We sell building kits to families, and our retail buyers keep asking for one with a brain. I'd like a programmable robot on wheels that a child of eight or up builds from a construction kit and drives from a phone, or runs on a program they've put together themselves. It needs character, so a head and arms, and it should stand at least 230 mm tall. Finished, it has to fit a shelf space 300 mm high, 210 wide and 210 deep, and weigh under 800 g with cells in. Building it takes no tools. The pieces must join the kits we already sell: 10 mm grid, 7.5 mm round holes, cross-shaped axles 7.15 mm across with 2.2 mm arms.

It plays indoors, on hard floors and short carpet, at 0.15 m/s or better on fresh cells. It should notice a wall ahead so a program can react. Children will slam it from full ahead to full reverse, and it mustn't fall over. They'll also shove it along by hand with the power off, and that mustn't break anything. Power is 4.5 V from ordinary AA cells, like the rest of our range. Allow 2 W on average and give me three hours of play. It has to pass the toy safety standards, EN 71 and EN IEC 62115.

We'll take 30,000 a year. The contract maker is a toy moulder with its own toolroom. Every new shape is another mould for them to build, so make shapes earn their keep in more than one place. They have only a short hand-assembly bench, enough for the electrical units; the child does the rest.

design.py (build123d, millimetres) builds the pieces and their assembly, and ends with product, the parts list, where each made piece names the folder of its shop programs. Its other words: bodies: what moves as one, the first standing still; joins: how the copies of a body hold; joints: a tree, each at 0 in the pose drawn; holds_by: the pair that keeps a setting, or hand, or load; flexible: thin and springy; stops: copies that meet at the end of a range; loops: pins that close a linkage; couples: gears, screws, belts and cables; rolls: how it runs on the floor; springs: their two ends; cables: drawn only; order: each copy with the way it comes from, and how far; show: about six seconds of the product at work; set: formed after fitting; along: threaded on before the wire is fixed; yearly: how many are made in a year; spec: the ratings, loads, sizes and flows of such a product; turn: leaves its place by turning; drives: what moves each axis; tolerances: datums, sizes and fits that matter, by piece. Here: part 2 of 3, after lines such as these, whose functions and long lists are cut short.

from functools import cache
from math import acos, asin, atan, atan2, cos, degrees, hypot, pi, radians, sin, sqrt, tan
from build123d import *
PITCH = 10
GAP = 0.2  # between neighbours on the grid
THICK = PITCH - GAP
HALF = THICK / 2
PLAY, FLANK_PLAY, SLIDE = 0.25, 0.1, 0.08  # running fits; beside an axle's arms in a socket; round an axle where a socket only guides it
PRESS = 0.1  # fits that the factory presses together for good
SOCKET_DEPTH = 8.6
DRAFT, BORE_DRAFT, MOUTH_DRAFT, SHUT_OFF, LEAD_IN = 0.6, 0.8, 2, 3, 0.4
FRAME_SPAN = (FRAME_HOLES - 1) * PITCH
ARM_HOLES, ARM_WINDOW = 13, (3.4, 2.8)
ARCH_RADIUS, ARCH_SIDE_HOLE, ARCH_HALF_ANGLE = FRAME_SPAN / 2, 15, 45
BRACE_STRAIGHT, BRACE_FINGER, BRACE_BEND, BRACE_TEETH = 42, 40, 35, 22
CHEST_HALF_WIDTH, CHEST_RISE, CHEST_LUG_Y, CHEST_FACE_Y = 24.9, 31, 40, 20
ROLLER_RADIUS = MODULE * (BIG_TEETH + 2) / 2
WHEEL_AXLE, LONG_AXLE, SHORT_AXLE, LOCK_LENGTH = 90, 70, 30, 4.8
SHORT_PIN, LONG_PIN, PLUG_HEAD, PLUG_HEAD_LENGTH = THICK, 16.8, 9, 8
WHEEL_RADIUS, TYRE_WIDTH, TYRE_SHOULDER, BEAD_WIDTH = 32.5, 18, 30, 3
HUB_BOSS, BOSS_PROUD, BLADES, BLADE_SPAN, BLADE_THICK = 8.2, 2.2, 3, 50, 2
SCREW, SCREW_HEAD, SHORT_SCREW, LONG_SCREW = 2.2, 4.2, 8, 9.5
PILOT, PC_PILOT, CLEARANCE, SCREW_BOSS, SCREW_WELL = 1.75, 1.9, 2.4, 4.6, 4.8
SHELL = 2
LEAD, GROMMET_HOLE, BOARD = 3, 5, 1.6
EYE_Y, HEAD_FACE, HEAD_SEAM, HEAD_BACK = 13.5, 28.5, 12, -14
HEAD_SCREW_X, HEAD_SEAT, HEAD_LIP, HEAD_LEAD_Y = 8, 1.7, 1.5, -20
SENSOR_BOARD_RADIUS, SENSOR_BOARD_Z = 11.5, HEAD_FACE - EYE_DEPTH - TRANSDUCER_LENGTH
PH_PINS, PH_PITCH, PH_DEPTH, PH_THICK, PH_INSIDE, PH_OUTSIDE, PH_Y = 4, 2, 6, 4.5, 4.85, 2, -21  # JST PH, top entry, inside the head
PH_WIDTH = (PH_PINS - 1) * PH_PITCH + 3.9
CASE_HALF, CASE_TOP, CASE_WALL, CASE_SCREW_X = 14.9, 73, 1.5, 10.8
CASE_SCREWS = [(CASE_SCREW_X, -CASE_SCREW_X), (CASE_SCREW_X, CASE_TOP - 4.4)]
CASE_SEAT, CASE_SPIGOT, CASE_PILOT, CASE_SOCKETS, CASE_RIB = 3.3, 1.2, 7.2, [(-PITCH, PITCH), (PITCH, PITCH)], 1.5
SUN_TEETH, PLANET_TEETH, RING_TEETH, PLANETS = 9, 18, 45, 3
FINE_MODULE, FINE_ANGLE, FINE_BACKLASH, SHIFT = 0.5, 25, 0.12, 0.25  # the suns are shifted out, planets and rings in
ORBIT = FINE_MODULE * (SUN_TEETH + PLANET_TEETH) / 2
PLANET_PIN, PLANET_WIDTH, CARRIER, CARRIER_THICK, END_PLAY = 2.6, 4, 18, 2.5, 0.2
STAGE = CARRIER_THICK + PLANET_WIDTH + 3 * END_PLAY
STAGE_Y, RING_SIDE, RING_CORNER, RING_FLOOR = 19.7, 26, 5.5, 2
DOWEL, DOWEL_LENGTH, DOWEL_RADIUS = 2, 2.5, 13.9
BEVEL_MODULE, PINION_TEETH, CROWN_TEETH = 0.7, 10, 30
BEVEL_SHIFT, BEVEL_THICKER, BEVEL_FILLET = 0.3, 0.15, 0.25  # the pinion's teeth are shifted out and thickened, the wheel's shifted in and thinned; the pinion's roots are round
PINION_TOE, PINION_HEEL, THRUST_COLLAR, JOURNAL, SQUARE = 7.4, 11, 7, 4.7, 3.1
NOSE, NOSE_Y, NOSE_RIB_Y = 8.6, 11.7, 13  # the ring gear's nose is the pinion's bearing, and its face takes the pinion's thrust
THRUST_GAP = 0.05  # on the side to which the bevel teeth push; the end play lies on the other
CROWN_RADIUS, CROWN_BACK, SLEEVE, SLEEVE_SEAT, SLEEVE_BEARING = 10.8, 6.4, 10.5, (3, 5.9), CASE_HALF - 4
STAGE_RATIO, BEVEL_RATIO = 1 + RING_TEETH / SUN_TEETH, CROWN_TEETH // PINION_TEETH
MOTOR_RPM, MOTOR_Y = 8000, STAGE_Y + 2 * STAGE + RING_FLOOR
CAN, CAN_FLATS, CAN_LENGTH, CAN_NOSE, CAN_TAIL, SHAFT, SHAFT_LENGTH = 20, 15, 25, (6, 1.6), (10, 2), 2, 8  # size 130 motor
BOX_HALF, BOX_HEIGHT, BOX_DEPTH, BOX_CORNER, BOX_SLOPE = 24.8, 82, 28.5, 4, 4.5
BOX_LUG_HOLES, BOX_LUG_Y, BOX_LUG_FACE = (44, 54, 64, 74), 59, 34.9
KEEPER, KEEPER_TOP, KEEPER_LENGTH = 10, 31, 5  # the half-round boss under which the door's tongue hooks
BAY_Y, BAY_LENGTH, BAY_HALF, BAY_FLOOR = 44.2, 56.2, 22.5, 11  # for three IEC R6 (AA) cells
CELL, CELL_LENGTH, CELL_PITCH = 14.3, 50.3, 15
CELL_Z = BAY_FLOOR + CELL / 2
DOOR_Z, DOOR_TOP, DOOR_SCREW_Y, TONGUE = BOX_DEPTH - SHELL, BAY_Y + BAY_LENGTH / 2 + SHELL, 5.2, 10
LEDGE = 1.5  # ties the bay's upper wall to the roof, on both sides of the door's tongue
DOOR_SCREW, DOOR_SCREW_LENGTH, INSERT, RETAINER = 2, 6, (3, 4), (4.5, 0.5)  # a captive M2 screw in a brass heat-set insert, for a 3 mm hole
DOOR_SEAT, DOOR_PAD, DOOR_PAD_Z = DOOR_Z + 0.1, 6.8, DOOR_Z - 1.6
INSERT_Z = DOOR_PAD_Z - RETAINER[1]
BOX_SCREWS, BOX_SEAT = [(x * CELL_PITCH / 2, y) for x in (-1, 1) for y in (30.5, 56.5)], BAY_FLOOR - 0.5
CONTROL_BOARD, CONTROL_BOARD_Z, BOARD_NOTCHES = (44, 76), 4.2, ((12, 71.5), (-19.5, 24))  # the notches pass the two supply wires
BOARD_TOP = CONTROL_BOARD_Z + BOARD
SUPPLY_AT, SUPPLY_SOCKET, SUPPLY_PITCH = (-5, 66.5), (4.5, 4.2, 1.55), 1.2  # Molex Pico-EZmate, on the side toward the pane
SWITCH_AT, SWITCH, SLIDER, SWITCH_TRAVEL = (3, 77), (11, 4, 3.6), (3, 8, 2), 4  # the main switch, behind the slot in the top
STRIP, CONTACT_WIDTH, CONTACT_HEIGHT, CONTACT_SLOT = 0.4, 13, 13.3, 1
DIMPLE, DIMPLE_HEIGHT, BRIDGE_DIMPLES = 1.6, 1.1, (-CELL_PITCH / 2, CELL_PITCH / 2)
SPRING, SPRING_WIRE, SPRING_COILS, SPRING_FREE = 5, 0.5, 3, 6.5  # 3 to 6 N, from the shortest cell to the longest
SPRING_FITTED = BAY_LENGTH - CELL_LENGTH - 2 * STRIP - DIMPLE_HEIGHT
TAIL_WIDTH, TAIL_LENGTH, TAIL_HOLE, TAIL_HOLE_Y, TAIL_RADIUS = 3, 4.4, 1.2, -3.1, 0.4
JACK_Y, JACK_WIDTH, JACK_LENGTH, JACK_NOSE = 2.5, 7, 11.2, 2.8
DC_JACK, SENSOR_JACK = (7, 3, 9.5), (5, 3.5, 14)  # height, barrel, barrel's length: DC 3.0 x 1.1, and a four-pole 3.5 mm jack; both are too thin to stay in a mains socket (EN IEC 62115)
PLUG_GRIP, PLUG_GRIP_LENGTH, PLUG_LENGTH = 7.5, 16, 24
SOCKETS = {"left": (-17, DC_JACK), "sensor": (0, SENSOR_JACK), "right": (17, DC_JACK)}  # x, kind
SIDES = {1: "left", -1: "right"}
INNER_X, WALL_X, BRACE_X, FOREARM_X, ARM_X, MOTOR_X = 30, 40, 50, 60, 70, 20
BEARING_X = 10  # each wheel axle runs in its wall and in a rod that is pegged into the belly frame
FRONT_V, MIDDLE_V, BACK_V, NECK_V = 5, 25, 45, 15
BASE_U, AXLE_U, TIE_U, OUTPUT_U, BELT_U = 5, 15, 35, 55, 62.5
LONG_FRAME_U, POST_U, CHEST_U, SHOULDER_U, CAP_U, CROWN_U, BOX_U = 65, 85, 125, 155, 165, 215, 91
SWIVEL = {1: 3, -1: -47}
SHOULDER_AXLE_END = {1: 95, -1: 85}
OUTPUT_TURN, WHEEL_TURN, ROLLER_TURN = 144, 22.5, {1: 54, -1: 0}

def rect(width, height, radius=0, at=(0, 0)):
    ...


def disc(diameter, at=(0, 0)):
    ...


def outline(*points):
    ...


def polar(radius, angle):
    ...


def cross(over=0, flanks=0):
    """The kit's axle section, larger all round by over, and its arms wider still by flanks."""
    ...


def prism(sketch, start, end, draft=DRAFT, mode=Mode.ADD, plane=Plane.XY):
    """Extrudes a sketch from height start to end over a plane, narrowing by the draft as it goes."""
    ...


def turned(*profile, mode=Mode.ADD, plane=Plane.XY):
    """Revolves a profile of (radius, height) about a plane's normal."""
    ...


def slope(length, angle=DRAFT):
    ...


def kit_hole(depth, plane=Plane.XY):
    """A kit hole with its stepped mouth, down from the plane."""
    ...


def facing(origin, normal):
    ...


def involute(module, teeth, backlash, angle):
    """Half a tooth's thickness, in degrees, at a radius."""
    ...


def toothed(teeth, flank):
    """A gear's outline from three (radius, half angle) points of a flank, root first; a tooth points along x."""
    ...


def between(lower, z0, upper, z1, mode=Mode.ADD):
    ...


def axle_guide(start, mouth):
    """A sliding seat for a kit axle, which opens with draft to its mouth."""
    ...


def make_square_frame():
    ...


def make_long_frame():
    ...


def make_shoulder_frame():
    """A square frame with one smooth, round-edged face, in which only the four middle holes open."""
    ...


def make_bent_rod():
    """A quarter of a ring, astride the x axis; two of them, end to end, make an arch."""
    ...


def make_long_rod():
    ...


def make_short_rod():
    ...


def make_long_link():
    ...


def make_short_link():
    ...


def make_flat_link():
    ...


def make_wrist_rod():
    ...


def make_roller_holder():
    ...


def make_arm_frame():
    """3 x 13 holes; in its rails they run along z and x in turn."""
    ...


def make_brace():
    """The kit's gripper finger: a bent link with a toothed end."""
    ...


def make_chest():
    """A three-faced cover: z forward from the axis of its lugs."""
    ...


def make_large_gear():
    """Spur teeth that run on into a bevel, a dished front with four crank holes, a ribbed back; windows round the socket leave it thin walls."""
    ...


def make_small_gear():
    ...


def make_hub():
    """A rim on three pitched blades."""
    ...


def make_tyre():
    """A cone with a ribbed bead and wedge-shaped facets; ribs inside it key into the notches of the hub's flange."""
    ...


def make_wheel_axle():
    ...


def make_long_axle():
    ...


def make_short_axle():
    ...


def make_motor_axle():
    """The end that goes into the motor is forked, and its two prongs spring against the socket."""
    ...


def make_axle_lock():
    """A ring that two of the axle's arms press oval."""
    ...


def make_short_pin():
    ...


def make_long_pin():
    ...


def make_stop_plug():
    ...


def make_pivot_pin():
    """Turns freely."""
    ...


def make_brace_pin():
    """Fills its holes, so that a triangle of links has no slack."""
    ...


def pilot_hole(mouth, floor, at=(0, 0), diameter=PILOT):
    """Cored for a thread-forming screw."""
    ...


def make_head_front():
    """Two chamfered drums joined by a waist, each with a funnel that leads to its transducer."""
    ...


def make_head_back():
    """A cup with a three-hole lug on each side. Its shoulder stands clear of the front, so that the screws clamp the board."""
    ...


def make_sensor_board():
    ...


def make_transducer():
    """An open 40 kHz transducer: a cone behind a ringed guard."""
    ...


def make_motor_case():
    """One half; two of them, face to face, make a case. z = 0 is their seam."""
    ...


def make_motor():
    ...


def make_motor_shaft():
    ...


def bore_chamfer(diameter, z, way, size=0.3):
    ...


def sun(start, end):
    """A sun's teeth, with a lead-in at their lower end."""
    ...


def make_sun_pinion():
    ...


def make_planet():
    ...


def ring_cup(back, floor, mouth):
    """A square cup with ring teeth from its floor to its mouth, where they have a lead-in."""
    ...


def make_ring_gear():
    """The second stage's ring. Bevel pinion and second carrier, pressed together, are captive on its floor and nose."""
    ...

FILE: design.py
def make_motor_ring():
    """The first stage's ring. It is pressed onto the motor's bearing boss and, by two dowels, onto the ring gear: that makes one closed cartridge."""
    back, dowel = STAGE + RING_FLOOR, (DOWEL + PRESS) / 2
    with BuildPart() as piece:
        ring_cup(back, STAGE, 0)
        Hole((CAN_NOSE[0] - PRESS) / 2)
        bore_chamfer(CAN_NOSE[0] - PRESS, back, -1)
        with PolarLocations(DOWEL_RADIUS, 2, 45):
            turned((0, 0), (dowel, 0), (dowel, LEAD_IN - DOWEL_LENGTH), (dowel - LEAD_IN, -DOWEL_LENGTH), (0, -DOWEL_LENGTH))
        with PolarLocations(DOWEL_RADIUS, 4, 45):
            prism(disc(DOWEL), back, back - 2 * DOWEL_LENGTH, mode=Mode.SUBTRACT)
        with PolarLocations((CAN_FLATS + GAP + CASE_RIB) / 2, 2, 90):  # two lugs key the can's flats
            prism(rect(CASE_RIB, PITCH), back, back + 2.5, 5)
    return piece.part


def carrier_plate():
    prism(disc(CARRIER), 0, CARRIER_THICK, 0)
    top = STAGE - END_PLAY
    with PolarLocations(ORBIT, PLANETS):
        turned((0, 0), (PLANET_PIN / 2, 0), (PLANET_PIN / 2, top - 0.3), (PLANET_PIN / 2 - 0.3, top), (0, top))


def make_first_carrier():
    """Carries the first planets; its pinion is the second stage's sun. The motor's shaft pilots it."""
    with BuildPart() as piece:
        carrier_plate()
        with Locations(Rot(Z=180 / SUN_TEETH)):
            sun(CARRIER_THICK + END_PLAY - STAGE, 0)
        prism(disc(SHAFT + PLAY), CARRIER_THICK, STAGE + RING_FLOOR - SHAFT_LENGTH - LEAD_IN, 0, Mode.SUBTRACT)
        bore_chamfer(SHAFT + PLAY, CARRIER_THICK, -1)
    return piece.part


def make_second_carrier():
    """Carries the second planets, and drives the bevel pinion by a square."""
    with BuildPart() as piece:
        carrier_plate()
        prism(rect(SQUARE, SQUARE), 0, CARRIER_THICK, 0, Mode.SUBTRACT)
    return piece.part


def bevel_section(teeth, mate, distance):
    """A straight bevel gear cut square to its axis, at a distance from the cones' tip."""
    cone, side = atan(teeth / mate), BEVEL_MODULE * hypot(teeth, mate) / 2
    virtual, sign = teeth / cos(cone), 1 if teeth < mate else -1
    thicker = sign * (BEVEL_THICKER + 2 * slope(BEVEL_SHIFT * BEVEL_MODULE, FINE_ANGLE))
    half, pitch = involute(BEVEL_MODULE, virtual, FINE_BACKLASH - 2 * thicker, FINE_ANGLE), BEVEL_MODULE * virtual / 2
    heights = [(h + sign * BEVEL_SHIFT) * BEVEL_MODULE for h in (-1.2, 0, 1)]
    with BuildSketch() as sketch:
        add(toothed(teeth, [(distance * tan(cone + atan(h / side)), half(pitch + h) / cos(cone)) for h in heights]))
        if teeth < mate:
            fillet(sketch.vertices().sort_by_distance((0, 0, 0))[:2 * teeth], BEVEL_FILLET * distance / PINION_HEEL)
    return sketch.sketch


def make_bevel_pinion():
    """Teeth, a collar that bears on the ring gear's nose, a slim journal, and a square whose shoulder seats the second carrier."""
    toe, heel, collar = PINION_TOE - STAGE_Y, PINION_HEEL - STAGE_Y, NOSE_Y - THRUST_GAP - STAGE_Y
    square, top = rect(SQUARE + PRESS, SQUARE + PRESS), CARRIER_THICK - 0.1
    with BuildPart() as piece:
        between(bevel_section(PINION_TEETH, CROWN_TEETH, PINION_TOE), toe, bevel_section(PINION_TEETH, CROWN_TEETH, PINION_HEEL), heel)
        prism(disc(THRUST_COLLAR), heel, collar)
        prism(disc(JOURNAL), collar, 0)
        prism(square, 0, top - LEAD_IN, 0)
        prism(square, top - LEAD_IN, top, 35)
    return piece.part


def make_bevel_wheel():
    """The output: a sleeve with a motor axle's socket at each end."""
    end, back = CASE_HALF - 0.1, SLEEVE_BEARING - THRUST_GAP
    front = back + 2 * THRUST_GAP - 2 * END_PLAY
    with BuildPart() as piece:
        between(bevel_section(CROWN_TEETH, PINION_TEETH, CROWN_BACK), -CROWN_BACK, bevel_section(CROWN_TEETH, PINION_TEETH, 2), -2)
        prism(disc(2 * CROWN_RADIUS), -CROWN_BACK, 0, mode=Mode.INTERSECT)
        prism(disc(2 * PINION_TOE - 0.4), 0, -4.2, 5, Mode.SUBTRACT)
        collar = SLEEVE / 2 + 0.8
        turned((0, -end), (SLEEVE / 2 - LEAD_IN, -end), (SLEEVE / 2, LEAD_IN - end), (SLEEVE / 2, -back), (collar + 0.1, -back), (collar + 0.2, -CROWN_BACK), (collar, front), (SLEEVE / 2, front),
               (SLEEVE / 2, end - LEAD_IN), (SLEEVE / 2 - LEAD_IN, end), (0, end))
        for side in (-1, 1):
            stop, seat = (side * z for z in SLEEVE_SEAT)
            between(cross(-1), 0, cross(-0.8), stop, Mode.SUBTRACT)
            prism(cross(SLIDE, FLANK_PLAY), stop, seat, 0, Mode.SUBTRACT)
            axle_guide(seat, side * end)
    return piece.part


def make_grommet():
    """A strain relief that comes moulded onto its 3 mm lead, for a 2 mm wall whose outer face is z = 0."""
    neck = GROMMET_HOLE / 2
    with BuildPart() as piece:
        turned((LEAD / 2, -SHELL - 1), (neck + 0.4, -SHELL - 1), (neck + 0.8, -SHELL), (neck, -SHELL), (neck, 0), (neck + 1, 0), (neck + 1, 1), (neck, 1.5), (LEAD / 2 + 0.6, 5), (LEAD / 2, 5))
    return piece.part


# The battery box

def box_outline(inset=0):
    return rect(2 * (BOX_HALF - inset), BOX_HEIGHT - 2 * inset, BOX_CORNER - inset, (0, BOX_HEIGHT / 2))


def bay_ends():
    """The two ends of the cell bay: y points into it."""
    return [Pos(0, BAY_Y) * Rot(Z=turn) * Pos(0, -BAY_LENGTH / 2) for turn in (0, 180)]


def jack_notch(x, kind):
    """The outline and the top of the notch in which a jack's nose lies."""
    height, barrel, _ = kind
    return rect(barrel + 3.2, 3 * SHELL, 0, (x, 0)), BOARD_TOP + (height + barrel) / 2 + 1.1


@cache
def switch_slot():
    with BuildPart() as slot:
        prism(rect(SLIDER[0] + SWITCH_TRAVEL + 1, SLIDER[2] + 1, LEAD_IN, (SWITCH_AT[0], BOARD_TOP + SWITCH[2] / 2)), -BOX_HEIGHT, SHELL + GAP - BOX_HEIGHT, 1, plane=Plane.XZ)
    return slot.part


def make_battery_box():
    """Open to the front for the board and to the back for the cells, with a four-hole lug on each side."""
    board, floor = BOARD_TOP, BAY_FLOOR - SHELL
    top_slope = lambda inset: outline((BOX_HEIGHT + 1, BOX_DEPTH - BOX_SLOPE - 1 - inset), (BOX_HEIGHT + 1, BOX_DEPTH + 1), (BOX_HEIGHT - BOX_SLOPE - 1 - inset, BOX_DEPTH + 1))
    with BuildPart() as piece:
        prism(box_outline(), SHELL, BOX_DEPTH)
        prism(top_slope(0), -2 * BOX_HALF, 2 * BOX_HALF, 0, Mode.SUBTRACT, Plane.YZ)
        with BuildPart():
            prism(disc(KEEPER, (0, KEEPER_TOP - KEEPER / 2)), -DOOR_TOP, -BOX_HEIGHT, 0, plane=Plane.XZ)
            prism(rect(KEEPER + 2, KEEPER_LENGTH + 0.6, 0, (0, DOOR_TOP + 0.6 + KEEPER_LENGTH / 2)), KEEPER_TOP - KEEPER / 2, KEEPER_TOP + 1, SHUT_OFF, Mode.INTERSECT)
        prism(rect(3 * BOX_HALF, 2 * DOOR_TOP), DOOR_Z, BOX_DEPTH, 0, Mode.SUBTRACT)
        with BuildPart(mode=Mode.SUBTRACT):
            prism(box_outline(SHELL), SHELL, DOOR_Z)
            prism(top_slope(SHELL * sqrt(2)), -2 * BOX_HALF, 2 * BOX_HALF, 0, Mode.SUBTRACT, Plane.YZ)
            prism(rect(3 * BOX_HALF, BAY_LENGTH + 2 * SHELL, 0, (0, BAY_Y)), DOOR_Z, floor, mode=Mode.SUBTRACT)
            prism(rect(3 * BOX_HALF, BAY_Y), DOOR_Z - SHELL, DOOR_Z, 0, Mode.SUBTRACT)
            prism(rect(3 * BOX_HALF, 2 * LEDGE, 0, (0, DOOR_TOP)), DOOR_Z, DOOR_Z - LEDGE, mode=Mode.SUBTRACT)
        prism(rect(2 * BAY_HALF + 2 * slope(DOOR_Z - BAY_FLOOR), BAY_LENGTH + 2 * slope(DOOR_Z - BAY_FLOOR), 0.5, (0, BAY_Y)), DOOR_Z, BAY_FLOOR, mode=Mode.SUBTRACT)
        prism(rect(TONGUE + 0.4, SHELL + 2 * LEDGE + 1, 0, (0, DOOR_TOP - SHELL / 2)), DOOR_Z, DOOR_Z - SHELL - 0.2, 0, Mode.SUBTRACT)
        lip = CONTACT_SLOT + 0.6
        with Locations(*bay_ends()):
            for x in (-1.5 * CELL_PITCH, -CELL_PITCH / 2, 1.5 * CELL_PITCH):
                prism(rect(CELL_PITCH - CONTACT_WIDTH - 0.3, 2.2, 0, (x, 0.6)), BAY_FLOOR, DOOR_Z - 3)
                prism(rect(4, 1.2, 0, (x - x / 45, lip)), BAY_FLOOR, DOOR_Z - 3)
            for x in (-CELL_PITCH, CELL_PITCH / 2):
                prism(rect(TAIL_WIDTH + 0.6, 1.2, 0, (x, 0.6)), BAY_FLOOR, floor, 0, Mode.SUBTRACT)
        with Locations((-CELL_PITCH / 2, BAY_Y), (CELL_PITCH / 2, BAY_Y)):
            prism(rect(1.6, 16), BAY_FLOOR, BAY_FLOOR + 3.5, 2)
        with Locations(*BOX_SCREWS):
            prism(disc(SCREW_BOSS + 2.8), floor, board)
            prism(disc(SCREW_BOSS + 0.2), board, floor, mode=Mode.SUBTRACT)
            prism(disc(CLEARANCE), floor, BAY_FLOOR, 0, Mode.SUBTRACT)
            prism(disc(SCREW_WELL), BAY_FLOOR, BOX_SEAT, mode=Mode.SUBTRACT)
        for width, z in ((DOOR_PAD + 3, INSERT_Z - 1.4), (2 * INSERT[0] + 0.4, INSERT_Z - INSERT[1] - 2.4)):
            reach = DOOR_SCREW_Y + width / 2
            prism(rect(width, reach - 1, 0, (0, (reach + 1) / 2)), DOOR_Z - SHELL, z)
        with Locations((0, DOOR_SCREW_Y)):
            prism(disc(DOOR_PAD + 0.4), DOOR_Z, INSERT_Z, mode=Mode.SUBTRACT)
            prism(disc(INSERT[0]), INSERT_Z, INSERT_Z - INSERT[1] - 1, 0, Mode.SUBTRACT)
        for notch, top in (jack_notch(*socket) for socket in SOCKETS.values()):
            prism(notch, SHELL, top, SHUT_OFF, Mode.SUBTRACT)
        add(switch_slot(), mode=Mode.SUBTRACT)
        for side in (-1, 1):
            across = Plane((0, BOX_LUG_Y, HALF), x_dir=(0, 1, 0), z_dir=(side, 0, 0))
            prism(rect(len(BOX_LUG_HOLES) * PITCH, PITCH, 3), BOX_HALF - 1, BOX_LUG_FACE, plane=across)
            for y in BOX_LUG_HOLES:
                kit_hole(SOCKET_DEPTH, facing((side * BOX_LUG_FACE, y, HALF), (side, 0, 0)))
        prism(rect(2 * BOX_HALF + GAP, 3 * BOX_HEIGHT), -1, SHELL, 0, Mode.SUBTRACT)
    return piece.part


def make_box_front():
    """A smoky pane with the board's four posts. They end short of the bay's floor, so that the screws clamp the board."""
    top = BAY_FLOOR - SHELL - 0.3
    with BuildPart() as piece:
        prism(box_outline(0.1), SHELL, 0, 2)
        for x, (_, barrel, _) in SOCKETS.values():
            prism(rect(barrel + 2.4, 1.6, 0, (x, 1.1)), SHELL, BOARD_TOP - GAP)
        with Locations(*BOX_SCREWS):
            prism(disc(SCREW_BOSS + 1.6), SHELL, CONTROL_BOARD_Z)
            prism(disc(SCREW_BOSS), CONTROL_BOARD_Z, top, 1)
            pilot_hole(top, BOX_SEAT - SHORT_SCREW - 0.7, diameter=PC_PILOT)
    return piece.part


def make_battery_door():
    with BuildPart() as piece:
        prism(box_outline(0.3), DOOR_Z, BOX_DEPTH, 2)
        prism(rect(3 * BOX_HALF, 2 * (DOOR_TOP - GAP)), DOOR_Z, BOX_DEPTH, 0, Mode.INTERSECT)
        prism(rect(TONGUE, 1.6, 0, (0, DOOR_TOP - GAP - 0.8)), DOOR_Z, DOOR_Z - 1.8, 0)
        prism(rect(TONGUE, 2.2, 0, (0, DOOR_TOP + 0.9)), DOOR_Z - 0.1, DOOR_Z - 1.8, 0)
        with Locations(*[end * Pos(x, 0.8) for end in bay_ends() for x in (-10, 10)]):
            prism(rect(2.4, 1.4), DOOR_Z, BAY_FLOOR + CONTACT_HEIGHT + 0.1)
        with Locations((0, BAY_Y - 15), (0, BAY_Y + 15)):
            prism(rect(2 * BAY_HALF - 0.4, 1.2), DOOR_Z, CELL_Z + CELL / 2 + 0.45)
        with Locations((0, DOOR_SCREW_Y)):
            prism(disc(DOOR_PAD), DOOR_Z, DOOR_PAD_Z)
            prism(disc(SCREW_BOSS), BOX_DEPTH, DOOR_SEAT, mode=Mode.SUBTRACT)
            prism(disc(CLEARANCE), DOOR_PAD_Z, DOOR_SEAT, 0, Mode.SUBTRACT)
    return piece.part


def contact(dimples, tail=TAIL_LENGTH):
    """A plate with a tail, and a dimple for each cell's pip or spring: y up from the bay's floor, z toward the cells."""
    top, rise = DIMPLE / 2, DIMPLE_HEIGHT
    with BuildPart() as piece:
        prism(rect((len(dimples) - 1) * CELL_PITCH + CONTACT_WIDTH, CONTACT_HEIGHT, 0.5, (0, CONTACT_HEIGHT / 2)), 0, STRIP, 0)
        prism(rect(TAIL_WIDTH, 2 * tail), 0, STRIP, 0)
        with Locations(*[(x, CELL / 2) for x in dimples]):
            turned((0, STRIP), (top + rise, STRIP), (top, STRIP + rise), (0, STRIP + rise))
            turned((0, 0), (top + rise, 0), (top, rise), (0, rise), mode=Mode.SUBTRACT)
    return piece.part


def make_bridge_contact():
    """Its tail is folded over under the bay's end wall once it is in."""
    straight = SHELL
    leg = TAIL_LENGTH - straight - pi / 2 * (TAIL_RADIUS + STRIP / 2)
    with BuildPart() as piece:
        add(contact(BRIDGE_DIMPLES, straight))
        with BuildSketch(Plane.YZ):
            with Locations((-straight, -TAIL_RADIUS)):
                Circle(TAIL_RADIUS + STRIP)
                Circle(TAIL_RADIUS, mode=Mode.SUBTRACT)
                Rectangle(PITCH, PITCH, align=(Align.MAX, Align.MIN), mode=Mode.INTERSECT)
            add(rect(STRIP, leg, 0, (-straight - TAIL_RADIUS - STRIP / 2, -TAIL_RADIUS - leg / 2)))
        extrude(amount=TAIL_WIDTH / 2, both=True)
    return piece.part


def make_end_contact():
    """The wire that is soldered through its tail keeps it in."""
    with BuildPart() as piece:
        add(contact((0,)))
        with Locations((0, TAIL_HOLE_Y)):
            Hole(TAIL_HOLE / 2)
    return piece.part


def tube(outer, inner, start, end):
    with BuildPart() as piece:
        turned((inner / 2, start), (outer / 2, start), (outer / 2, end), (inner / 2, end))
    return piece.part


def make_cell_spring():
    return tube(SPRING, SPRING - 2 * SPRING_WIRE, 0, SPRING_FITTED)


def make_control_board():
    plus, minus = BOARD_NOTCHES
    with BuildPart() as piece:
        prism(rect(*CONTROL_BOARD, 2, (0, BOX_HEIGHT / 2)), 0, BOARD, 0)
        prism(rect(20, 20, 2, (plus[0] + 10, plus[1] + 10)), 0, BOARD, 0, Mode.SUBTRACT)
        prism(rect(10, 8, 2, (minus[0] - 5, minus[1])), 0, BOARD, 0, Mode.SUBTRACT)
        with Locations(*BOX_SCREWS):
            Hole((SCREW_BOSS + 0.2) / 2)
    return piece.part


def make_cell():
    with BuildPart() as piece:
        radius, can = CELL / 2, CELL_LENGTH - 1.2
        turned((0, 0), (radius - 0.4, 0), (radius, 0.5), (radius, can - 0.5), (radius - 0.4, can), (2.55, can), (2.55, CELL_LENGTH), (0, CELL_LENGTH))
    return piece.part


def jack(height, barrel, _):
    """Lies on the board, with its nose toward -y."""
    axis = Plane((0, 0, height / 2), z_dir=(0, -1, 0))
    with BuildPart() as piece:
        prism(rect(JACK_WIDTH, JACK_LENGTH, 0, (0, JACK_LENGTH / 2)), 0, height, 0)
        prism(disc(barrel + 1.5), 0, JACK_NOSE, 0, plane=axis)
        prism(disc(barrel - 0.02), JACK_NOSE, -JACK_LENGTH, 0, Mode.SUBTRACT, axis)
    return piece.part


def jack_plug(height, barrel, length):
    """Comes moulded onto its lead: a barrel, a ribbed grip and a tapered strain relief. It is drawn as it sits in its jack."""
    axis, grip = Plane((0, -JACK_NOSE, height / 2), z_dir=(0, -1, 0)), PLUG_GRIP / 2
    with BuildPart() as piece:
        turned((0, -length), (barrel / 2 - LEAD_IN, -length), (barrel / 2, LEAD_IN - length), (barrel / 2, 0), (grip, 0), (grip, PLUG_GRIP_LENGTH - 1), (grip - 1, PLUG_GRIP_LENGTH),
               (LEAD / 2 + 0.6, PLUG_LENGTH), (0, PLUG_LENGTH), plane=axis)
        for z in range(4, PLUG_GRIP_LENGTH - 2, 3):
            turned((grip - 0.5, z), (grip, z), (grip, z + 1), (grip - 0.5, z + 1), mode=Mode.SUBTRACT, plane=axis)
    return piece.part


def make_slide_switch():
    """Lies on the board; its slider comes out toward +y."""
    with BuildPart() as piece:
        prism(rect(*SWITCH[:2]), 0, SWITCH[2], 0)
        prism(rect(SLIDER[0] + SWITCH_TRAVEL, SWITCH[1] - 1, 0, (0, 0.5)), (SWITCH[2] - SLIDER[2] - 0.1) / 2, (SWITCH[2] + SLIDER[2] + 0.1) / 2, 0, Mode.SUBTRACT)
        prism(rect(SLIDER[0] + SWITCH_TRAVEL + 2, 1.1, 0, (0, -0.5)), (SWITCH[2] - SLIDER[2] - 0.1) / 2, (SWITCH[2] + SLIDER[2] + 0.1) / 2, 0, Mode.SUBTRACT)
    return piece.part


def make_switch_slider():
    low, high = (SWITCH[2] - SLIDER[2]) / 2, (SWITCH[2] + SLIDER[2]) / 2
    with BuildPart() as piece:
        prism(rect(*SLIDER[:2], 0, (0, SLIDER[1] / 2 - 1)), low, high, 0)
        prism(rect(SLIDER[0] + 2, 1, 0, (0, -0.5)), low, high, 0)
    return piece.part


def make_supply_socket():
    """A tray, into which the plug snaps from above; the wires leave toward +x."""
    length, width, height = SUPPLY_SOCKET
    with BuildPart() as piece:
        prism(rect(length, width), 0, height, 0)
        prism(rect(length, width - 1.2, 0, (0.6, 0)), LEAD_IN, height, 0, Mode.SUBTRACT)
    return piece.part


def make_supply_plug():
    length, width, height = SUPPLY_SOCKET
    with BuildPart() as piece:
        prism(rect(length - 0.6, width - 1.16, 0, (0.3, 0)), LEAD_IN, height, 0)
    return piece.part


def make_head_socket():
    """Stands on the board; the slot in its side keys the plug."""
    with BuildPart() as piece:
        prism(rect(PH_WIDTH, PH_THICK), 0, PH_DEPTH, 0)
        prism(rect(PH_WIDTH - 1.2, PH_THICK - 1.2), PH_DEPTH, PH_DEPTH - PH_INSIDE, 0, Mode.SUBTRACT)
        prism(rect(1.2, PH_THICK, 0, (0, 1)), PH_DEPTH, PH_DEPTH - PH_INSIDE, 0, Mode.SUBTRACT)
    return piece.part


def make_head_plug():
    with BuildPart() as piece:
        prism(rect(PH_WIDTH - 1.16, PH_THICK - 1.2), PH_DEPTH, PH_DEPTH - PH_INSIDE, 0)
        prism(rect(1.1, PH_THICK - 1, 0, (0, 0.5)), PH_DEPTH, PH_DEPTH - PH_INSIDE, 0)
        prism(rect(PH_WIDTH - 0.1, PH_THICK), PH_DEPTH, PH_DEPTH + PH_OUTSIDE, 0)
    return piece.part


def screw(length):
    with BuildPart() as piece:
        head = SCREW_HEAD / 2
        turned((0, -length), (0.2, -length), (SCREW / 2, 1.76 - length), (SCREW / 2, 0), (head, 0), (head, 1.06), (1.4, 1.83), (0, 1.83))
    return piece.part


def make_door_screw():
    with BuildPart() as piece:
        shaft, tip = DOOR_SCREW / 2, -DOOR_SCREW_LENGTH
        turned((0, tip), (0.75, tip), (shaft, tip + 0.24), (shaft, 0), (2, 0), (2, 0.72), (1.2, 1.6), (0, 1.6))
    return piece.part


# Where the pieces stand. Points are (v, u); angles run from +v toward +u.

def step(point, length, angle):
    return point[0] + polar(length, angle)[0], point[1] + polar(length, angle)[1]


def heading(a, b):
    return degrees(atan2(b[1] - a[1], b[0] - a[0]))


def apex(a, from_a, b, from_b, hand):
    """The third corner of a triangle of links over a and b."""
    base = hypot(b[0] - a[0], b[1] - a[1])
    return step(a, from_a, heading(a, b) + hand * degrees(acos((from_a**2 + base**2 - from_b**2) / (2 * from_a * base))))


AXLE_AT, OUTPUT_AT, SHOULDER = (MIDDLE_V, AXLE_U), (MIDDLE_V, OUTPUT_U), (MIDDLE_V, SHOULDER_U)
BRACE_ROOT = (BACK_V, SHOULDER_U)
BRACE_TIP = step(step(BRACE_ROOT, BRACE_STRAIGHT, 180), BRACE_FINGER, 180 + BRACE_BEND)
ARM_BRACED = apex(SHOULDER, hypot(4 * PITCH, PITCH), BRACE_TIP, 2 * PITCH, 1)
ARM_ANGLE = heading(SHOULDER, ARM_BRACED) + degrees(atan(1 / 4))
ARM_END = step(SHOULDER, (ARM_HOLES - 1) * PITCH, ARM_ANGLE)
ELBOW, WRIST = step(ARM_BRACED, 4 * PITCH, ARM_ANGLE), step(ARM_END, PITCH, ARM_ANGLE + 90)
WRIST_ANGLE = ARM_ANGLE - 90 + degrees(asin((HALF + PLUG_HEAD / 2) / (2 * PITCH)))  # the stop plug lies against the arm's end
STOP_AT, SWIVEL_AT, WRIST_TIP = (step(WRIST, k * PITCH, WRIST_ANGLE) for k in (2, 3, 4))
KNUCKLE = apex(ELBOW, 6 * PITCH, WRIST_TIP, 2 * PITCH, -1)
DROOP_STOP_AT = step(ELBOW, 2 * PITCH, ARM_ANGLE)  # a second stop plug, in the arm, catches the forearm when the robot is lifted
DROOPED_KNUCKLE = step(ELBOW, 6 * PITCH, ARM_ANGLE - degrees(asin((THICK + 0.1 + PLUG_HEAD) / (4 * PITCH))))
WRIST_DROOP = (heading(WRIST, apex(WRIST, 4 * PITCH, DROOPED_KNUCKLE, 2 * PITCH, 1)) - WRIST_ANGLE) % 360
ROLLER_AT = step(WRIST_TIP, 3 * PITCH, WRIST_ANGLE + 90)
ARCH_AT = (MIDDLE_V, CROWN_U + PITCH / 2)
HEAD_PIVOT, STAY_ROOT = (NECK_V, CROWN_U), step(ARCH_AT, ARCH_RADIUS, ARCH_SIDE_HOLE)
HEAD_STAYED = apex(HEAD_PIVOT, 2 * PITCH, STAY_ROOT, 2 * PITCH, 1)
HEAD_ANGLE = heading(HEAD_PIVOT, HEAD_STAYED)
LEAN = degrees(asin((WHEEL_RADIUS - ROLLER_RADIUS) / hypot(AXLE_AT[0] - ROLLER_AT[0], AXLE_AT[1] - ROLLER_AT[1]))) - heading(ROLLER_AT, AXLE_AT)
TORSO = Pos(Z=WHEEL_RADIUS) * Rot(X=LEAN) * Pos(0, -MIDDLE_V, -AXLE_U)


def across(x, point, angle=0, way=1):
    """A place whose z runs across the robot, and whose x points along the angle."""
    return TORSO * Plane((x, *point), x_dir=(0, *polar(1, angle)), z_dir=(way, 0, 0)).location


def lengthwise(x, point, angle, way=1):
    """A place whose z points along the angle, and whose x runs across the robot."""
    return TORSO * Plane((x, *point), x_dir=(way, 0, 0), z_dir=(0, *polar(1, angle))).location


def wall(s, point, angle=0):
    return across(s * WALL_X, point, angle)


def outward(s, x, point, angle=0):
    return across(s * x, point, angle, s)


def castor(s):
    """z up the swivel from the wrist rod's middle, x toward the roller."""
    return lengthwise(s * FOREARM_X, SWIVEL_AT, WRIST_ANGLE - 90) * Rot(Z=SWIVEL[s] - 90)


def roller(s, way=1):
    return castor(s) * Pos(PITCH, 0, -3 * PITCH) * Rot(X=-90) * Rot(Z=ROLLER_TURN[s]) * Rot(X=90 - 90 * way)


def gearmotor(s):
    return across(s * MOTOR_X, OUTPUT_AT)


def stage(s, k, rise=0):
    """Planetary stage k from the output end: z toward the motor."""
    return gearmotor(s) * Rot(X=-90) * Pos(Z=STAGE_Y + k * STAGE + rise)


def planet_places(s):
    return [stage(s, k, CARRIER_THICK + END_PLAY) * Pos(polar(ORBIT, 360 * n / PLANETS)) for k in (0, 1) for n in range(PLANETS)]


def can(s):
    return gearmotor(s) * Pos(Y=MOTOR_Y) * Rot(X=90)


def wheel(s, k):
    return outward(s, BRACE_X + HALF + BOSS_PROUD + k * (TYRE_WIDTH + GAP), AXLE_AT, WHEEL_TURN + 90 * k)


def contact_place(end, x):
    return BOX * end * Plane((x, 0, BAY_FLOOR), x_dir=(-1, 0, 0), z_dir=(0, 1, 0)).location


def cell_place(k):
    """Cell k from the middle: z from its minus end, which lies on a spring, to its pip."""
    return BOX * Pos(k * CELL_PITCH, BAY_Y, CELL_Z) * Rot(X=-90 if k else 90) * Pos(Z=STRIP + SPRING_FITTED - BAY_LENGTH / 2)


def socket_place(name):
    return BOX * Pos(SOCKETS[name][0], JACK_Y, BOARD_TOP)


HEAD = lengthwise(0, step(HEAD_PIVOT, PITCH, HEAD_ANGLE), HEAD_ANGLE + 90)
BOX = lengthwise(0, (BACK_V - HALF, BOX_U), 0, -1)
HALVES = (Location(), Rot(Y=180))
SENSOR = HEAD * Pos(Z=SENSOR_BOARD_Z) * Rot(Y=180)
HEAD_SOCKET = SENSOR * Pos(0, PH_Y + 0.55, BOARD)
SUPPLY = BOX * Pos(*SUPPLY_AT, CONTROL_BOARD_Z) * Rot(X=180)
MAIN_SWITCH = BOX * Pos(*SWITCH_AT, BOARD_TOP)


def copy(piece, s, pair=0):
    """The name of a piece's left or right copy."""
    return f"{piece}-{2 * pair + (1 if s > 0 else 2)}"


def short_pins(s):
    """By its job, each friction pin of one side: its place and the two copies that it joins. None: a piece that turns stiffly on it."""
    low, long, crown = copy("Square frame", s), copy("Long frame", s), copy("Shoulder frame", s)
    post, neck, brace, arm = copy("Long rod", s), copy("Long link", s), copy("Brace", s), copy("Arm frame", s)
    seam = lambda x, v, u: across(s * (x + PITCH / 2), (v, u))
    foot = lambda x, v: lengthwise(s * x, (v, BASE_U + PITCH / 2), 90)
    return {
        "front base": [(foot(WALL_X, FRONT_V), "Long rod-3", low)],
        "rear base": [(foot(WALL_X, BACK_V), "Long rod-4", low)],
        "belly": [(foot(FRAME_SPAN / 2, FRONT_V), "Long rod-3", "Square frame-3")],
        "tie": [(seam(INNER_X, v, TIE_U), low, copy("Long link", s, 1)) for v in (FRONT_V, BACK_V)],
        "post": [(seam(INNER_X, FRONT_V, CHEST_U + k * PITCH), long, post) for k in (-3, 2)],
        "neck": [(seam(INNER_X, NECK_V, SHOULDER_U), long, neck), (seam(INNER_X, NECK_V, CAP_U + PITCH), crown, neck)],
        "motor": [(seam(INNER_X, MIDDLE_V + k * PITCH, LONG_FRAME_U), long, f"Motor case-{1 if s > 0 else 4}") for k in (-1, 1)],
        "box": [(seam(INNER_X, BACK_V, BOX_U + y), long, "Battery box-1") for y in BOX_LUG_HOLES[::2]],
        "chest": [(seam(INNER_X - PITCH, FRONT_V, CHEST_U + k * CHEST_LUG_Y), post, "Chest cover-1") for k in (-1, 1)],
        "head": [(seam(INNER_X - PITCH, *HEAD_PIVOT), neck, "Head back-1")],
        "brace": [(seam(WALL_X, v, SHOULDER_U), long, brace) for v in (NECK_V, BACK_V)],
        "spacer": [(seam(BRACE_X, MIDDLE_V + PITCH, SHOULDER_U), brace, copy("Short rod", s, 1))],
        "elbow": [(seam(FOREARM_X, *ELBOW), arm, None)],
    }


SHORT_PINS = [(s, job, *pin) for s in SIDES for job, pins in short_pins(s).items() for pin in pins]

if __name__ == "__main__":
    square_frame, long_frame, shoulder_frame, bent_rod, arm_frame = make_square_frame(), make_long_frame(), make_shoulder_frame(), make_bent_rod(), make_arm_frame()
    long_rod, short_rod, wrist_rod, roller_holder = make_long_rod(), make_short_rod(), make_wrist_rod(), make_roller_holder()
    long_link, short_link, brace = make_long_link(), make_short_link(), make_brace()
    large_gear, small_gear, hub, tyre = make_large_gear(), make_small_gear(), make_hub(), make_tyre()
    wheel_axle, long_axle, short_axle, motor_axle, axle_lock = make_wheel_axle(), make_long_axle(), make_short_axle(), make_motor_axle(), make_axle_lock()
    short_pin, long_pin, pivot_pin, brace_pin, stop_plug = make_short_pin(), make_long_pin(), make_pivot_pin(), make_brace_pin(), make_stop_plug()
    motor_case, ring_gear, motor_ring, planet, sun_pinion = make_motor_case(), make_ring_gear(), make_motor_ring(), make_planet(), make_sun_pinion()
    first_carrier, second_carrier, bevel_pinion, bevel_wheel = make_first_carrier(), make_second_carrier(), make_bevel_pinion(), make_bevel_wheel()
    motor, motor_shaft, transducer, grommet, cell = make_motor(), make_motor_shaft(), make_transducer(), make_grommet(), make_cell()
    bridge_contact, end_contact, short_screw, long_screw = make_bridge_contact(), make_end_contact(), screw(SHORT_SCREW), screw(LONG_SCREW)
    cell_spring, motor_socket, motor_plug = make_cell_spring(), jack(*DC_JACK), jack_plug(*DC_JACK)
    assembly = Compound(children=[
        *[wall(s, AXLE_AT) * square_frame for s in SIDES],  # Square frame
        lengthwise(0, (FRONT_V, AXLE_U), 180) * square_frame,  # Square frame-3
        *[wall(s, (MIDDLE_V, LONG_FRAME_U)) * long_frame for s in SIDES],  # Long frame
        *[lengthwise(s * WALL_X, (FRONT_V, CAP_U), 90) * Rot(Z=90) * short_rod for s in SIDES],  # Short rod

        *[across(s * FOREARM_X, (FRONT_V, SHOULDER_U)) * short_rod for s in SIDES],  # Short rod
        *[outward(s, WALL_X, (MIDDLE_V, CROWN_U), 90 + 90 * s) * shoulder_frame for s in SIDES],  # Shoulder frame
        *[across(s * WALL_X, ARCH_AT, 90 - way * ARCH_HALF_ANGLE, way) * bent_rod for way in (1, -1) for s in SIDES],  # Bent rod
        *[across(s * INNER_X, (FRONT_V, POST_U), 90) * long_rod for s in SIDES],  # Long rod
        *[lengthwise(WALL_X, (v, BASE_U), 90, -1) * long_rod for v in (FRONT_V, BACK_V)],  # Long rod
        *[across(s * INNER_X, (NECK_V, SHOULDER_U), 90) * long_link for s in SIDES],  # Long link
        *[across(s * INNER_X, (FRONT_V, TIE_U)) * long_link for s in SIDES],  # Long link
        *[across(s * FOREARM_X, ELBOW, heading(ELBOW, KNUCKLE)) * long_link for s in SIDES],  # Long link
        lengthwise(-INNER_X, (FRONT_V, BELT_U), 90) * make_flat_link(),  # Flat link-1
        lengthwise(0, (FRONT_V, CHEST_U), 180) * make_chest(),  # Chest cover-1
        *[across(s * BRACE_X, BRACE_ROOT, 180) * brace for s in SIDES],  # Brace
        *[across(s * FOREARM_X, BRACE_TIP, heading(BRACE_TIP, ARM_BRACED)) * short_link for s in SIDES],  # Short link
        *[across(s * ARM_X, WRIST_TIP, heading(WRIST_TIP, KNUCKLE)) * short_link for s in SIDES],  # Short link
        *[castor(s) * Pos(-PITCH, 0, -PITCH) * short_link for s in SIDES],  # Short link
        *[across(s * ARM_X, ARM_END, ARM_ANGLE + 90) * arm_frame for s in SIDES],  # Arm frame
        *[across(s * FOREARM_X, WRIST_TIP, WRIST_ANGLE + 180) * wrist_rod for s in SIDES],  # Wrist rod
        across(INNER_X, STAY_ROOT, heading(STAY_ROOT, HEAD_STAYED)) * wrist_rod,  # Wrist rod-3
        *[lengthwise(s * BEARING_X, (BACK_V + PITCH, AXLE_U), 90) * Rot(Z=-90) * wrist_rod for s in SIDES],  # Wrist rod
        *[castor(s) * Pos(PITCH, 0, -4 * PITCH) * Rot(Y=-90) * roller_holder for s in SIDES],  # Roller holder
        *[outward(s, BRACE_X - HALF, OUTPUT_AT, OUTPUT_TURN) * large_gear for s in SIDES],  # Large gear
        *[outward(s, BRACE_X - HALF, AXLE_AT, WHEEL_TURN) * large_gear for s in SIDES],  # Large gear
        *[roller(s, way) * Pos(Z=PITCH - HALF) * large_gear for way in (1, -1) for s in SIDES],  # Large gear
        *[outward(s, ARM_X + PITCH - HALF, SHOULDER) * small_gear for s in SIDES],  # Small gear
        *[across(s * (INNER_X + HALF), AXLE_AT, WHEEL_TURN, -s) * small_gear for s in SIDES],  # Small gear
        *[wheel(s, k) * hub for k in (0, 1) for s in SIDES],  # Hub
        *[wheel(s, 0) * tyre for s in SIDES],  # Black tyre
        *[wheel(s, 1) * tyre for s in SIDES],  # Grey tyre
        *[outward(s, SHOULDER_AXLE_END[s] - LONG_AXLE, SHOULDER) * long_axle for s in SIDES],  # Long axle
        *[outward(s, BEARING_X - HALF, AXLE_AT, WHEEL_TURN) * wheel_axle for s in SIDES],  # Wheel axle
        *[outward(s, MOTOR_X + SLEEVE_SEAT[0], OUTPUT_AT, OUTPUT_TURN) * motor_axle for s in SIDES],  # Motor axle
        *[roller(s) * Pos(Z=-SHORT_AXLE / 2) * short_axle for s in SIDES],  # Short axle
        *[across(s * (INNER_X + HALF), SHOULDER, 0, -s) * axle_lock for s in SIDES],  # Axle lock
        *[place * short_pin for _, _, place, _, _ in SHORT_PINS],  # Short pin
        *[across(s * (ARM_X - PITCH / 2), WRIST_TIP) * long_pin for s in SIDES],  # Long pin
        *[across(INNER_X + way * PITCH / 2, point) * long_pin for way, point in ((-1, HEAD_STAYED), (1, STAY_ROOT))],  # Long pin
        *[across(s * (ARM_X - PITCH / 2), WRIST) * long_pin for s in SIDES],  # Wrist pin
        *[across(s * (FOREARM_X + way * PITCH / 2), point) * brace_pin for way, point in ((-1, BRACE_TIP), (1, ARM_BRACED)) for s in SIDES],  # Brace pin
        *[across(s * (ARM_X - PITCH / 2), KNUCKLE) * pivot_pin for s in SIDES],  # Pivot pin
        *[castor(s) * Pos(Z=-PITCH / 2) * pivot_pin for s in SIDES],  # Pivot pin
        *[across(s * (ARM_X - PITCH / 2), STOP_AT, 0, -s) * stop_plug for s in SIDES],  # Stop plug
        *[outward(s, ARM_X - PITCH / 2, DROOP_STOP_AT) * stop_plug for s in SIDES],  # Stop plug
        HEAD * make_head_front(),  # Head front-1
        HEAD * make_head_back(),  # Head back-1
        SENSOR * make_sensor_board(),  # Sensor board-1
        HEAD_SOCKET * make_head_socket(),  # Head socket-1
        HEAD_SOCKET * make_head_plug(),  # Head plug-1
        HEAD * Pos(0, EYE_Y, SENSOR_BOARD_Z) * transducer,  # Ultrasonic sender-1
        HEAD * Pos(0, -EYE_Y, SENSOR_BOARD_Z) * transducer,  # Ultrasonic receiver-1
        *[gearmotor(s) * half * motor_case for s in SIDES for half in HALVES],  # Motor case
        *[gearmotor(s) * Rot(Z=OUTPUT_TURN) * bevel_wheel for s in SIDES],  # Bevel wheel
        *[stage(s, 0) * Rot(Z=90) * bevel_pinion for s in SIDES],  # Bevel pinion
        *[stage(s, 0) * second_carrier for s in SIDES],  # Second carrier
        *[stage(s, 1) * first_carrier for s in SIDES],  # First carrier
        *[stage(s, 0) * ring_gear for s in SIDES],  # Ring gear
        *[stage(s, 1) * motor_ring for s in SIDES],  # Motor ring
        *[place * planet for s in SIDES for place in planet_places(s)],  # Planet
        *[stage(s, 1, CARRIER_THICK + END_PLAY) * Rot(Z=180 / SUN_TEETH) * sun_pinion for s in SIDES],  # Sun pinion
        *[can(s) * motor for s in SIDES],  # Motor
        *[can(s) * Rot(Z=-180 / SUN_TEETH) * motor_shaft for s in SIDES],  # Motor shaft
        *[gearmotor(s) * Pos(Y=CASE_TOP) * Rot(X=-90) * grommet for s in SIDES],  # Grommet
        HEAD * Pos(0, HEAD_LEAD_Y, HEAD_BACK) * Rot(X=180) * grommet,  # Grommet-3
        *[gearmotor(s) * half * Pos(-x, y, CASE_SEAT) * long_screw for s in SIDES for half in HALVES for x, y in CASE_SCREWS],  # Long screw
        *[HEAD * Pos(k * HEAD_SCREW_X, 0, SENSOR_BOARD_Z - BOARD - HEAD_SEAT) * Rot(X=180) * long_screw for k in (-1, 1)],  # Long screw
        BOX * make_battery_box(),  # Battery box-1
        BOX * make_box_front(),  # Box front-1
        BOX * make_battery_door(),  # Battery door-1
        BOX * Pos(Z=CONTROL_BOARD_Z) * make_control_board(),  # Control board-1
        *[contact_place(end, CELL_PITCH / 2) * bridge_contact for end in bay_ends()],  # Bridge contact
        *[contact_place(end, -CELL_PITCH) * end_contact for end in bay_ends()],  # End contact
        *[cell_place(k) * Pos(Z=-SPRING_FITTED) * cell_spring for k in (-1, 0, 1)],  # Cell spring
        *[cell_place(k) * cell for k in (-1, 0, 1)],  # AA cell
        *[BOX * Pos(x, y, BOX_SEAT) * short_screw for x, y in BOX_SCREWS],  # Short screw
        BOX * Pos(0, DOOR_SCREW_Y, INSERT_Z) * tube(INSERT[0], DOOR_SCREW, -INSERT[1], 0),  # Insert-1
        BOX * Pos(0, DOOR_SCREW_Y, INSERT_Z) * tube(RETAINER[0], DOOR_SCREW, 0, RETAINER[1]),  # Retaining washer-1
        BOX * Pos(0, DOOR_SCREW_Y, DOOR_SEAT) * make_door_screw(),  # Door screw-1
        *[socket_place(side) * motor_socket for side in SIDES.values()],  # Motor socket
        socket_place("sensor") * jack(*SENSOR_JACK),  # Sensor socket-1
        *[socket_place(side) * motor_plug for side in SIDES.values()],  # Motor plug
        socket_place("sensor") * jack_plug(*SENSOR_JACK),  # Sensor plug-1
        SUPPLY * make_supply_socket(),  # Supply socket-1
        SUPPLY * make_supply_plug(),  # Supply plug-1
        MAIN_SWITCH * make_slide_switch(),  # Slide switch-1
        MAIN_SWITCH * Pos(X=-SWITCH_TRAVEL / 2) * make_switch_slider(),  # Switch slider-1
    ])


def spot(place, *point):
    return [round(v, 3) for v in (place * Pos(*point or (0, 0, 0))).position]


def way(place, *direction):
    return [round(b - a, 5) for a, b in zip(place.position, (place * Pos(*direction or (0, 0, 1))).position)]


def moulded(folder, finish, material="ABS"):
    return {"folder": folder, "material": material, "finish": finish}


def hinge(name, on, place, **more):
    return {"name": name, "type": "hinge", "on": on, "moves": name, "at": spot(place), "axis": way(place), **more}


def pins(s, *jobs):
    return [f"Short pin-{k + 1}" for k, (side, job, *_) in enumerate(SHORT_PINS) if side == s and job in jobs]


def planets(s, k):
    first = (0 if s > 0 else 2 * PLANETS) + k * PLANETS
    return [f"Planet-{first + n + 1}" for n in range(PLANETS)]


def case_halves(s):
    return [f"Motor case-{k + (1 if s > 0 else 3)}" for k in (0, 1)]


def bearing_rod(s):
    return f"Wrist rod-{4 if s > 0 else 5}"


def put(copies, direction=None, travel=15):
    copies = [copies] if isinstance(copies, str) else copies
    return {"put": copies, "from": direction, "travel": travel} if direction else {"put": copies}


def side_bodies(s):
    """The arm is part of the torso: it hangs on the shoulder axle, but brace and link make a stiff triangle."""
    side = SIDES[s]
    return {
        f"{side} wheel": [copy("Wheel axle", s), copy("Large gear", s, 1), copy("Small gear", s, 1), copy("Hub", s), copy("Hub", s, 1), copy("Black tyre", s), copy("Grey tyre", s)],
        f"{side} output": [copy("Bevel wheel", s), copy("Motor axle", s), copy("Large gear", s)],
        f"{side} second carrier": [copy("Second carrier", s), copy("Bevel pinion", s)],
        f"{side} first carrier": [copy("First carrier", s)],
        f"{side} rotor": [copy("Motor shaft", s), copy("Sun pinion", s)],
        **{name.lower(): [name] for k in (0, 1) for name in planets(s, k)},
        f"{side} shoulder axle": [copy("Long axle", s), copy("Small gear", s), copy("Axle lock", s)],
        f"{side} wrist": [copy("Wrist rod", s), copy("Stop plug", s), copy("Long pin", s)],
        f"{side} forearm": [copy("Long link", s, 2), copy("Pivot pin", s)],
        f"{side} knuckle": [copy("Short link", s, 1)],
        f"{side} castor": [copy("Short link", s, 2), copy("Pivot pin", s, 1), copy("Roller holder", s)],
        f"{side} roller": [copy("Short axle", s), copy("Large gear", s, 2), copy("Large gear", s, 3)],
    }


def side_joints(s):
    side = SIDES[s]
    carriers = [f"{side} second carrier"] * PLANETS + [f"{side} first carrier"] * PLANETS
    return [
        hinge(f"{side} wheel", "torso", wall(s, AXLE_AT)),
        hinge(f"{side} output", "torso", gearmotor(s)),
        hinge(f"{side} second carrier", "torso", stage(s, 0)),
        hinge(f"{side} first carrier", "torso", stage(s, 1)),
        hinge(f"{side} rotor", "torso", stage(s, 2)),
        *[hinge(name.lower(), on, place) for name, on, place in zip(planets(s, 0) + planets(s, 1), carriers, planet_places(s))],
        hinge(f"{side} shoulder axle", "torso", wall(s, SHOULDER)),
        hinge(f"{side} wrist", "torso", across(s * FOREARM_X, WRIST), range=[0, WRIST_DROOP], lifted=True, holds_by=[copy("Wrist pin", s), copy("Wrist rod", s)]),
        hinge(f"{side} forearm", "torso", across(s * FOREARM_X, ELBOW), holds_by=[pins(s, "elbow")[0], copy("Long link", s, 2)]),
        hinge(f"{side} knuckle", f"{side} wrist", across(s * ARM_X, WRIST_TIP), holds_by=[copy("Long pin", s), copy("Short link", s, 1)]),
        hinge(f"{side} castor", f"{side} wrist", castor(s), holds_by="load"),
        hinge(f"{side} roller", f"{side} castor", roller(s)),
    ]


def side_couples(s):
    side = SIDES[s]
    second, first = f"{side} second carrier", f"{side} first carrier"
    return [
        {"follows": f"{side} output", "drive": f"{side} wheel", "ratio": -1, "between": [copy("Large gear", s), copy("Large gear", s, 1)]},
        {"follows": second, "drive": f"{side} output", "ratio": BEVEL_RATIO, "between": [copy("Bevel pinion", s), copy("Bevel wheel", s)]},
        {"follows": first, "drive": second, "ratio": STAGE_RATIO, "between": [copy("First carrier", s), planets(s, 0)[0]], "planet": True},
        {"follows": f"{side} rotor", "drive": first, "ratio": STAGE_RATIO, "between": [copy("Sun pinion", s), planets(s, 1)[0]], "planet": True},
        *[{"follows": name.lower(), "drive": carrier, "ratio": -RING_TEETH / PLANET_TEETH, "between": [name, copy(ring, s)], "planet": True}
          for k, (carrier, ring) in enumerate(((second, "Ring gear"), (first, "Motor ring"))) for name in planets(s, k)],
    ]


def side_joins(s):
    c = lambda piece, pair=0: copy(piece, s, pair)
    pressed = [
        (c("Square frame"), c("Long frame")), (c("Long frame"), c("Short rod")), (c("Shoulder frame"), c("Short rod")), (c("Bent rod"), c("Shoulder frame")), (c("Bent rod", 1), c("Shoulder frame")),
        (c("Long axle"), c("Small gear")), (c("Long axle"), c("Axle lock")),
        (c("Wheel axle"), c("Large gear", 1)), (c("Wheel axle"), c("Small gear", 1)), (c("Wheel axle"), c("Hub")), (c("Wheel axle"), c("Hub", 1)), (bearing_rod(s), "Square frame-3"),
        (c("Hub"), c("Black tyre")), (c("Hub", 1), c("Grey tyre")),  # stretched over the rim
        (c("Motor axle"), c("Bevel wheel")), (c("Motor axle"), c("Large gear")),
        (c("Motor shaft"), c("Sun pinion")), (c("Bevel pinion"), c("Second carrier")), (c("Motor ring"), c("Ring gear")), (c("Motor"), c("Motor ring")),
        (c("Short axle"), c("Large gear", 2)), (c("Short axle"), c("Large gear", 3)), (c("Roller holder"), c("Short link", 2)),
        (c("Stop plug"), c("Wrist rod")), (c("Stop plug", 1), c("Arm frame")), (c("Long pin"), c("Wrist rod")), (c("Wrist pin"), c("Arm frame")), (c("Motor plug"), c("Motor socket")),
    ]
    snapped = [  # a pivot pin turns freely in both its pieces, and the first snaps into the knuckle link too, across the loop
        (c("Brace pin"), c("Brace")), (c("Brace pin"), c("Short link")), (c("Brace pin", 1), c("Short link")), (c("Brace pin", 1), c("Arm frame")),
        (c("Pivot pin"), c("Long link", 2)), (c("Pivot pin", 1), c("Short link", 2)), (c("Pivot pin", 1), c("Wrist rod")),
    ]
    return [[*pair, "press"] for pair in pressed] + [[*pair, "snap"] for pair in snapped] + [[c("Motor socket"), "Control board-1", "solder"]]


UP, DOWN, BACK, FORWARD = way(TORSO), way(TORSO, 0, 0, -1), way(TORSO, 0, 1, 0), way(TORSO, 0, -1, 0)
LEFT, RIGHT = [1, 0, 0], [-1, 0, 0]


def gearmotor_steps(s):
    c, side = lambda piece, pair=0: copy(piece, s, pair), SIDES[s]
    top, bottom = case_halves(s)
    screws = [f"Long screw-{k + (1 if s > 0 else 5)}" for k in range(4)]
    return [
        {"group": f"{side} can", "steps": [put([c("Motor"), c("Motor shaft")]), put(c("Sun pinion"), DOWN)]},
        {"group": f"{side} gear train", "steps": [
            put(c("Bevel pinion")), put(c("Ring gear"), UP), put(c("Second carrier"), UP), put(planets(s, 0), UP), put(c("First carrier"), UP),
            put(planets(s, 1), UP), put(c("Motor ring"), UP), put(f"@{side} can", UP, 20)]},
        {"group": f"{side} gearmotor", "steps": [
            put(bottom), put(c("Bevel wheel"), LEFT, 30), put(f"@{side} gear train", LEFT, 30), put(c("Grommet"), LEFT),
            put(top, LEFT, 20), put(screws[:2], LEFT, 25), put(screws[2:], RIGHT, 25)]},
    ]


def wall_steps(s):
    c, side, inward = lambda piece, pair=0: copy(piece, s, pair), SIDES[s], [-s, 0, 0]
    return [{"group": f"{side} wall", "steps": [
        put(c("Square frame")), put(c("Long frame"), UP), put(c("Short rod"), UP), put(c("Shoulder frame"), UP), put(c("Bent rod"), UP), put(c("Bent rod", 1), UP),
        put(pins(s, "tie", "post", "neck", "motor", "box"), inward), put([c("Long link", 1), c("Long rod")], inward), put(c("Long link"), inward),
        put(f"@{side} gearmotor", inward, 40), put(pins(s, "chest", "head"), inward),
        *([put("Long pin-4", inward), put("Wrist rod-3", inward), put("Long pin-3", inward)] if s > 0 else [])]}]


def limb_steps(s):
    c, side, out, inward = lambda piece, pair=0: copy(piece, s, pair), SIDES[s], [s, 0, 0], [-s, 0, 0]
    above, below = way(castor(s)), way(castor(s), 0, 0, -1)
    return [
        {"group": f"{side} inner wheel", "steps": [put(c("Hub")), put(c("Black tyre"), out, 25)]},
        {"group": f"{side} outer wheel", "steps": [put(c("Hub", 1)), put(c("Grey tyre"), out, 25)]},
        put(c("Motor axle"), out, 30), put(c("Large gear"), out),
        put(c("Small gear", 1), DOWN, 40), put(c("Wheel axle"), out, 45),
        put(c("Large gear", 1), out, 55), put(f"@{side} inner wheel", out, 45), put(f"@{side} outer wheel", out, 25),
        put(pins(s, "brace"), out), put(c("Brace"), out), put(pins(s, "spacer") + [c("Brace pin")], out, 20), put([c("Short rod", 1), c("Short link")], out), put(c("Brace pin", 1), out, 20),
        {"group": f"{side} castor", "steps": [
            put(c("Roller holder")), put(c("Short link", 2), above), put(c("Pivot pin", 1), above, 20), put(c("Short axle"), way(roller(s)), 30),
            put(c("Large gear", 2), way(roller(s))), put(c("Large gear", 3), way(roller(s, -1)))]},
        {"group": f"{side} hand", "steps": [put(c("Wrist rod")), put([c("Stop plug"), c("Long pin")], out)]},
        {"group": f"{side} arm", "steps": [
            put(c("Arm frame")), put(pins(s, "elbow") + [c("Wrist pin"), c("Stop plug", 1)], inward), put([c("Long link", 2)], inward), put(f"@{side} hand", inward, 20),
            put(c("Pivot pin"), out, 20), put(c("Short link", 1), out), put(f"@{side} castor", below, 20)]},
        put(f"@{side} arm", out, 40),
        {"group": f"{side} shoulder pin", "steps": [put(c("Long axle")), put(c("Small gear"), out, 25)]},
        put(f"@{side} shoulder pin", out, 70), put(c("Axle lock"), inward, 20),
    ]


def lead(diameter, finish, *points):
    """A lead through (place, point, direction) on the torso."""
    return {"d": diameter, "finish": finish, "through": [["torso", spot(place, *point), way(place, *Vector(direction).normalized())] for place, point, direction in points]}


def plug_end(name):
    """A lead's last bend, up into its plug."""
    height, tail = SOCKETS[name][1][0] / 2, -JACK_NOSE - PLUG_LENGTH
    return [(socket_place(name), (0, tail - 2, height), (0, 1, 0)), (socket_place(name), (0, tail, height), (0, 1, 0))]


def head_core(k, colour):
    """From the grommet to the plug, in a loop that lets the head lie open."""
    x, top = (k - (PH_PINS - 1) / 2) * PH_PITCH, SENSOR_BOARD_Z - BOARD - PH_DEPTH - PH_OUTSIDE
    run = [((x / 4, HEAD_LEAD_Y, HEAD_BACK + SHELL + 1), (0, 0, 1)), ((x / 2, -14, -7), (0, 1, 0)), ((x / 2, 8, -8), (0, 1, 0)), ((x / 2, 13, -3), (0, 0, 1)), ((x / 2, 8, 2), (0, -1, 0)),
           ((x, -16, -0.5), (0, -1, 0)), ((x, PH_Y + 0.55, top), (0, 0, 1))]
    return lead(0.8, f"{colour} plastic", *[(HEAD, point, direction) for point, direction in run])


def supply_wire(colour, pole, *run):
    """From a contact's tail, round the board and along the pane, to the supply plug."""
    end = (SUPPLY_AT[0] + SUPPLY_SOCKET[0] / 2, SUPPLY_AT[1] + pole * SUPPLY_PITCH / 2, WIRE_Z)
    return lead(1, f"{colour} plastic", *[(BOX, point, direction) for point, direction in run], (BOX, end, (-1, 0, 0)))
